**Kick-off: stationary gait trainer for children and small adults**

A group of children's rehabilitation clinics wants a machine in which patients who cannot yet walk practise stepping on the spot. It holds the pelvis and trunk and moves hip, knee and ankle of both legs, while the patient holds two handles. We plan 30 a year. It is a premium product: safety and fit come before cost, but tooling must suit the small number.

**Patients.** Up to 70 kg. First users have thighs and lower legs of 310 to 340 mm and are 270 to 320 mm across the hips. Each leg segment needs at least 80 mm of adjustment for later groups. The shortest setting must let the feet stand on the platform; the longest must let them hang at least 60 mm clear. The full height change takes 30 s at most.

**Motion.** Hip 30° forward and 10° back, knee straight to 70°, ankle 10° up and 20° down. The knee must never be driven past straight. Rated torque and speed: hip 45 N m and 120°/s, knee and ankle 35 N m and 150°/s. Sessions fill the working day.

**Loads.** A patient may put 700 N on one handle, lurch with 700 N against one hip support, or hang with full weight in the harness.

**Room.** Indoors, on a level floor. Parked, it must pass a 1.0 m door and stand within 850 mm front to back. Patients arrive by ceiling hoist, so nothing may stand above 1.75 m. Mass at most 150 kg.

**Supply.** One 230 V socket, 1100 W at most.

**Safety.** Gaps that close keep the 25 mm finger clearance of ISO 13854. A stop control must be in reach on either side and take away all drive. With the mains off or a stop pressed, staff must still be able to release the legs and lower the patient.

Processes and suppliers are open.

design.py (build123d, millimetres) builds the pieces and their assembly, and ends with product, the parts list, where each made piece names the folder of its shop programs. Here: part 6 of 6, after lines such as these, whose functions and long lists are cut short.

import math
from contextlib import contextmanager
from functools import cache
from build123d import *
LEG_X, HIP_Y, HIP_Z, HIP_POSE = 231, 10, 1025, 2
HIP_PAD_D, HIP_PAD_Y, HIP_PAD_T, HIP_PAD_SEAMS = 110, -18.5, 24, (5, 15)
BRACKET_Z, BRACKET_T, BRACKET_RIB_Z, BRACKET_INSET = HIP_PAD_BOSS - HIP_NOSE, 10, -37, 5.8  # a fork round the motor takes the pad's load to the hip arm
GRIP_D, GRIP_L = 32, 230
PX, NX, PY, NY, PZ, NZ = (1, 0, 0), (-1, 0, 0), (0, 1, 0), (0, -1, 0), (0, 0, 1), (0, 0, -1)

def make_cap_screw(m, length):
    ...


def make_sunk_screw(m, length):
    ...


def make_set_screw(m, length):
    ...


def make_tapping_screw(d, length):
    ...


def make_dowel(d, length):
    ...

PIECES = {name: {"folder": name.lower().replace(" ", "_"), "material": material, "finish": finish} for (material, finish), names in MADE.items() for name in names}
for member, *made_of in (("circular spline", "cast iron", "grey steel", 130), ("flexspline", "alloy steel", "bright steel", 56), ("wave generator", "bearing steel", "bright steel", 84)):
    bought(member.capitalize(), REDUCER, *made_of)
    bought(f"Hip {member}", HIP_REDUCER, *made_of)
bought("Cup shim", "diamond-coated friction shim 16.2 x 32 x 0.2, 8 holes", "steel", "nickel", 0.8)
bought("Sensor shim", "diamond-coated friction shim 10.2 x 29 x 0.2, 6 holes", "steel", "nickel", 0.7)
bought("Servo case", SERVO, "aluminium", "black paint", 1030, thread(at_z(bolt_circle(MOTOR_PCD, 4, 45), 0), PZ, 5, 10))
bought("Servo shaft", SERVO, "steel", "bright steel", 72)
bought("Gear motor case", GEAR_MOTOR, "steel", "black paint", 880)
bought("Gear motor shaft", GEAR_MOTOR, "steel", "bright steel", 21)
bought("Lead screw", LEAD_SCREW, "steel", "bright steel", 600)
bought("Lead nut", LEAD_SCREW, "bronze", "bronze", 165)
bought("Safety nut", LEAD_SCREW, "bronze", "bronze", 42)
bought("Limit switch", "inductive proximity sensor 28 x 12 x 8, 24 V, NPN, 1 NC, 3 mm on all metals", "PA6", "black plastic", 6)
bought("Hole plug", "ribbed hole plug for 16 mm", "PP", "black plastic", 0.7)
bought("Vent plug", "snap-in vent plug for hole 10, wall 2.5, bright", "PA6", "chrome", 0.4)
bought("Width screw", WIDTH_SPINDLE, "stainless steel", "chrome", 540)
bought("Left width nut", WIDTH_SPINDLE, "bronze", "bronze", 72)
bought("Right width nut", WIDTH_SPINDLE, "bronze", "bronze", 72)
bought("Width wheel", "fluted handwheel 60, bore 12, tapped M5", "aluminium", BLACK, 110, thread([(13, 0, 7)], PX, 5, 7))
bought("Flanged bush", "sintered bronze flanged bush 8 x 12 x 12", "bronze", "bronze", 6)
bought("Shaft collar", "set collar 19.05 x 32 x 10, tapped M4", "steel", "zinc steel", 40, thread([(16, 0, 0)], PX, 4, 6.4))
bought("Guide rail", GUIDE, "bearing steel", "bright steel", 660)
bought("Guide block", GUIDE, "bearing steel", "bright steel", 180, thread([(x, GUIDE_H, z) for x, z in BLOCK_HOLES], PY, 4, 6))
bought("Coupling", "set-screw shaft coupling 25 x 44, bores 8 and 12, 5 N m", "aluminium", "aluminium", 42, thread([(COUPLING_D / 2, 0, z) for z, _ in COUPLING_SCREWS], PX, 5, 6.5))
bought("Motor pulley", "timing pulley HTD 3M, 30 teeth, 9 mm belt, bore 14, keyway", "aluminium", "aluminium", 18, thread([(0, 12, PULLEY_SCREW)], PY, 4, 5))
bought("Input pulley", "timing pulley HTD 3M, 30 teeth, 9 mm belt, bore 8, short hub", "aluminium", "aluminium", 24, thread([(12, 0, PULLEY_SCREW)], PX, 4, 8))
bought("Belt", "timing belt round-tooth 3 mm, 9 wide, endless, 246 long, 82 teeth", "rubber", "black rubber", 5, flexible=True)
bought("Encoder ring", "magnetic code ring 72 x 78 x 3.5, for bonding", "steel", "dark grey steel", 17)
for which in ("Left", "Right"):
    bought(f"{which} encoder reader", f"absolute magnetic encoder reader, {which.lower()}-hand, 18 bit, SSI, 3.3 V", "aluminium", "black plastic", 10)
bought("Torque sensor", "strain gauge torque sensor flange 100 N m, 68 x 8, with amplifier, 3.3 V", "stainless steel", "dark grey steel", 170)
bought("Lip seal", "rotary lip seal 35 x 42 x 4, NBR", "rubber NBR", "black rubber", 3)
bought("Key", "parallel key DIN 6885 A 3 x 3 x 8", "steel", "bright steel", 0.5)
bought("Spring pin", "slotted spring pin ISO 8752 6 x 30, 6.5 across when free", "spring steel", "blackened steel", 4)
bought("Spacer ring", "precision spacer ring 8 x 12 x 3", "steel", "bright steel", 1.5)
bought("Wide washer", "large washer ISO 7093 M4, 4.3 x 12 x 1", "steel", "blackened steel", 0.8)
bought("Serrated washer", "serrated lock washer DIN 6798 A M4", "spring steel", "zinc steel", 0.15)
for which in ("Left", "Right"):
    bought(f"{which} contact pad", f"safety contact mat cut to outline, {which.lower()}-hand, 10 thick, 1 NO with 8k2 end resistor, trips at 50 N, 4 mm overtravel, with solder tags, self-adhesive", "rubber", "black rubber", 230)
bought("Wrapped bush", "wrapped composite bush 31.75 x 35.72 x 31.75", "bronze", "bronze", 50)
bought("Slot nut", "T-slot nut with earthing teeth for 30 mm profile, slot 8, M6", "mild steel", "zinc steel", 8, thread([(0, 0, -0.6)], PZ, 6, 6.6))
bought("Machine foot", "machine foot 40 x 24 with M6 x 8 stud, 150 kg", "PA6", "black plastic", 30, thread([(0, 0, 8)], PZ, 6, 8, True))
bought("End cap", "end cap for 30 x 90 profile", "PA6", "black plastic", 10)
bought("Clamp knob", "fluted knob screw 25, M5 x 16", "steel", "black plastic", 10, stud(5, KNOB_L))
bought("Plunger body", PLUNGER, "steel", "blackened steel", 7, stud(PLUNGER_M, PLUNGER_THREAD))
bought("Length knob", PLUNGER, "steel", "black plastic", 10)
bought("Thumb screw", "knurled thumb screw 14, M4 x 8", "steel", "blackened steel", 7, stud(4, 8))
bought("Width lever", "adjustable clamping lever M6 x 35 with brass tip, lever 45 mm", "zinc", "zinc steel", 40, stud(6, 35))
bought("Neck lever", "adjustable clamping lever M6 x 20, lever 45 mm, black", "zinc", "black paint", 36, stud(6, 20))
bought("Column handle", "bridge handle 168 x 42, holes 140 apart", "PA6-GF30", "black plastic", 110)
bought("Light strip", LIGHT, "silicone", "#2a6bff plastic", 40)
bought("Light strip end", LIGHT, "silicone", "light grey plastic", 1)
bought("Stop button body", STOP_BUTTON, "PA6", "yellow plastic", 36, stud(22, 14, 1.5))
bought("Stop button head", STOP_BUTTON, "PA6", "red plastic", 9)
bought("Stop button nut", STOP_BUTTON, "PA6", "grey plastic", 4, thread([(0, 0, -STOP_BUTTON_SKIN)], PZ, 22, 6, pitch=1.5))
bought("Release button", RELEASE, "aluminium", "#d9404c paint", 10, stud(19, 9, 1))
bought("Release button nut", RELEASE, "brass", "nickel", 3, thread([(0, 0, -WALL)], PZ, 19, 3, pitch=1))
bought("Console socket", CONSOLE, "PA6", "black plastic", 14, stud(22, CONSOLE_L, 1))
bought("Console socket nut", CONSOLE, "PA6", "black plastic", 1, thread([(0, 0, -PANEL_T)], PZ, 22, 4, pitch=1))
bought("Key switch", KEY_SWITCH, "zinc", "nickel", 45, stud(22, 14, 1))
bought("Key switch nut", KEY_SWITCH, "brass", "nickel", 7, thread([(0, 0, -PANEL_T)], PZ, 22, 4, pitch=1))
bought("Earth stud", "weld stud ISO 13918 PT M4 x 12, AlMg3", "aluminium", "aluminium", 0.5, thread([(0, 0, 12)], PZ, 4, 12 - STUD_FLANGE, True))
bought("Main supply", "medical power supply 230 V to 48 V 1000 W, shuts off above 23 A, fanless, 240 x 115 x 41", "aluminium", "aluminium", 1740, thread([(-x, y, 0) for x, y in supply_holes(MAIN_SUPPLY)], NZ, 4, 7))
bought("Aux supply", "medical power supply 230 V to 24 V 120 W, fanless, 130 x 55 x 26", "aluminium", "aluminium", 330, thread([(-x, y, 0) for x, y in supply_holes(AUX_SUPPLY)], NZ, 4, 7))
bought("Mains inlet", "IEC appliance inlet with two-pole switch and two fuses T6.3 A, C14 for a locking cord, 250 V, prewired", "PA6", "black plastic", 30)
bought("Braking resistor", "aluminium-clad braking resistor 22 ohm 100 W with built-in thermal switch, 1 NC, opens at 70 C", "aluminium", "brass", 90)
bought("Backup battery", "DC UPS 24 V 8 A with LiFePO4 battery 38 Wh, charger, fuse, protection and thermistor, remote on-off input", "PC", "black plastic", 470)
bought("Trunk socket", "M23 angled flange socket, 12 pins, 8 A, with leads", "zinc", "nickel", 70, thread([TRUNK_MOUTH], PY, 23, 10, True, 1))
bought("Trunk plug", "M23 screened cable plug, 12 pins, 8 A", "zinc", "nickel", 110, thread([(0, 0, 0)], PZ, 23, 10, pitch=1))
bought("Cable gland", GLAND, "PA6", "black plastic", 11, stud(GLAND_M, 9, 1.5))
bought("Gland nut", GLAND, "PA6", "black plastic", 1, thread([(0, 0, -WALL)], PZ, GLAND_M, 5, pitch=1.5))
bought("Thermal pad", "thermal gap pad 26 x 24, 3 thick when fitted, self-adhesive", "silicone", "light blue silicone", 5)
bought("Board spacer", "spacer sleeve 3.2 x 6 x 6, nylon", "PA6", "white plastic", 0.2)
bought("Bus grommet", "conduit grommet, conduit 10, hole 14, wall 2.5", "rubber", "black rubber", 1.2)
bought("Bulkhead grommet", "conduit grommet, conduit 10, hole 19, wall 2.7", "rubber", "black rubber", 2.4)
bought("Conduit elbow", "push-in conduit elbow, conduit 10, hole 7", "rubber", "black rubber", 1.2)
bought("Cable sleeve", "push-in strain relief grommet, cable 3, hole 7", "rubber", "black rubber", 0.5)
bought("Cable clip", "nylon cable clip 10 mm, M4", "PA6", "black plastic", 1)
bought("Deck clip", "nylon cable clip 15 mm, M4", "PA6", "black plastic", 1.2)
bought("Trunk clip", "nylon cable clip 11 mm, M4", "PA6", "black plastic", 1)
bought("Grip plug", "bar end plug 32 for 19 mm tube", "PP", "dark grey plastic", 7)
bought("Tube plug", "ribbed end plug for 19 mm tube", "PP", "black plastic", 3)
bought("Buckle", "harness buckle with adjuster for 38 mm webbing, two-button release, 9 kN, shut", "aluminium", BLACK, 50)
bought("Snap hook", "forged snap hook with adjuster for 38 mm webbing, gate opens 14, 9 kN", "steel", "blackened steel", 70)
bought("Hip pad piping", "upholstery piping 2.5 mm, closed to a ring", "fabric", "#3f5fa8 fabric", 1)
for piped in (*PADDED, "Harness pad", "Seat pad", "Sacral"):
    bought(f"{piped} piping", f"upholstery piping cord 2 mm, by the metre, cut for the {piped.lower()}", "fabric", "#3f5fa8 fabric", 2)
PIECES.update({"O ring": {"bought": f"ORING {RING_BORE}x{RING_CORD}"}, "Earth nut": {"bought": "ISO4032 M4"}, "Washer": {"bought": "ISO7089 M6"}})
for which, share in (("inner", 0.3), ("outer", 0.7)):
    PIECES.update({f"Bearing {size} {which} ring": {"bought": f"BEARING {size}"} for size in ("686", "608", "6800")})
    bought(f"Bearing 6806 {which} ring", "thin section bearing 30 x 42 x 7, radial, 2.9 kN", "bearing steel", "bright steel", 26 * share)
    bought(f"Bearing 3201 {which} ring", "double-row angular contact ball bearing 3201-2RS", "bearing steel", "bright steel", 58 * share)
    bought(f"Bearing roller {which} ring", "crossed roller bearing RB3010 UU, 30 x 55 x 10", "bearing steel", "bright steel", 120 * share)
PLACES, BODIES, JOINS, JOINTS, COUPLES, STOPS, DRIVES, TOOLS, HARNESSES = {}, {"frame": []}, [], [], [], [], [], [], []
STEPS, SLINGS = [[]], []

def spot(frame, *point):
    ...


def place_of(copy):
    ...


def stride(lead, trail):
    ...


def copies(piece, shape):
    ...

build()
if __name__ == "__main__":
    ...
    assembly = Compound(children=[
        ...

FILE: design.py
        *copies("Cap screw M5x25", make_cap_screw(5, 25)),  # Cap screw M5x25
        *copies("Cap screw M5x30", make_cap_screw(5, 30)),  # Cap screw M5x30
        *copies("Cap screw M6x20", make_cap_screw(6, 20)),  # Cap screw M6x20
        *copies("Cap screw M6x25", make_cap_screw(6, 25)),  # Cap screw M6x25
        *copies("Cap screw M6x30", make_cap_screw(6, 30)),  # Cap screw M6x30
        *copies("Cap screw M6x35", make_cap_screw(6, 35)),  # Cap screw M6x35
        *copies("Cap screw M8x40", make_cap_screw(8, 40)),  # Cap screw M8x40
        *copies("Dowel 4x12", make_dowel(4, 12)),  # Dowel 4x12
        *copies("Dowel 4x16", make_dowel(4, 16)),  # Dowel 4x16
        *copies("Dowel 4x20", make_dowel(4, 20)),  # Dowel 4x20
        *copies("Set screw M4x5", make_set_screw(4, 5)),  # Set screw M4x5
        *copies("Set screw M4x6", make_set_screw(4, 6)),  # Set screw M4x6
        *copies("Set screw M4x8", make_set_screw(4, 8)),  # Set screw M4x8
        *copies("Set screw M5x12", make_set_screw(5, 12)),  # Set screw M5x12
        *copies("Set screw M5x8", make_set_screw(5, 8)),  # Set screw M5x8
        *copies("Set screw M6x10", make_set_screw(6, 10)),  # Set screw M6x10
        *copies("Set screw M6x6", make_set_screw(6, 6)),  # Set screw M6x6
        *copies("Sunk screw M3x12", make_sunk_screw(3, 12)),  # Sunk screw M3x12
        *copies("Sunk screw M3x8", make_sunk_screw(3, 8)),  # Sunk screw M3x8
        *copies("Sunk screw M4x10", make_sunk_screw(4, 10)),  # Sunk screw M4x10
        *copies("Sunk screw M4x12", make_sunk_screw(4, 12)),  # Sunk screw M4x12
        *copies("Sunk screw M4x16", make_sunk_screw(4, 16)),  # Sunk screw M4x16
        *copies("Sunk screw M5x14", make_sunk_screw(5, 14)),  # Sunk screw M5x14
        *copies("Sunk screw M5x16", make_sunk_screw(5, 16)),  # Sunk screw M5x16
        *copies("Sunk screw M6x14", make_sunk_screw(6, 14)),  # Sunk screw M6x14
        *copies("Sunk screw M8x25", make_sunk_screw(8, 25)),  # Sunk screw M8x25
        *copies("Sunk screw M8x30", make_sunk_screw(8, 30)),  # Sunk screw M8x30
        *copies("Sunk screw M8x35", make_sunk_screw(8, 35)),  # Sunk screw M8x35
        *copies("Tapping screw 2.9x13", make_tapping_screw(2.9, 13)),  # Tapping screw 2.9x13
        *copies("Tapping screw 2.9x9.5", make_tapping_screw(2.9, 9.5)),  # Tapping screw 2.9x9.5
    ])
    product = {
        "name": "Lower limb rehabilitation exoskeleton",
        "yearly": 30,
        "pieces": PIECES,
        "bodies": BODIES,
        "joins": JOINS,
        "joints": JOINTS,
        "stops": STOPS,
        "couples": COUPLES,
        "slings": SLINGS,
        "drives": DRIVES,
        "tools": TOOLS + [{"on": "Spine-1", "at": [0, HIP_Y, HIP_Z], "payload_kg": 62}],  # with the legs, a user of 70 kg
        "harnesses": HARNESSES,
        "order": STEPS[0],
        "carries": [{"on": ["Strap bar-1", "Left pad bracket-1", "Right pad bracket-1"], "newtons": 700}, {"on": ["Sacral plate-1", "Back plate-1"], "newtons": 700}],  # the user sits in the leg loops, or hangs in the chest belt
        "show": [{"light": True, "seconds": 0.3}, {"move": {"lift": 25}, "seconds": 1.7}, *stride("right", "left"), *stride("left", "right")],
        "spec": {"grams": 110000, "volts": 230, "watts": 1100,
                 "loads": [{"on": "Handle-2", "newtons": 700, "way": list(NZ), "at": spot(place_of("Grip-2"), 0, 0, -GRIP_L / 2)},  # the user's whole weight on one grip, or lurching against one hip pad
                           {"on": "Left pad bracket-1", "newtons": 700, "way": list(PX), "at": spot(place_of("Left pad bracket-1"), 0, HIP_PAD_Y, BRACKET_Z)}]},
    }
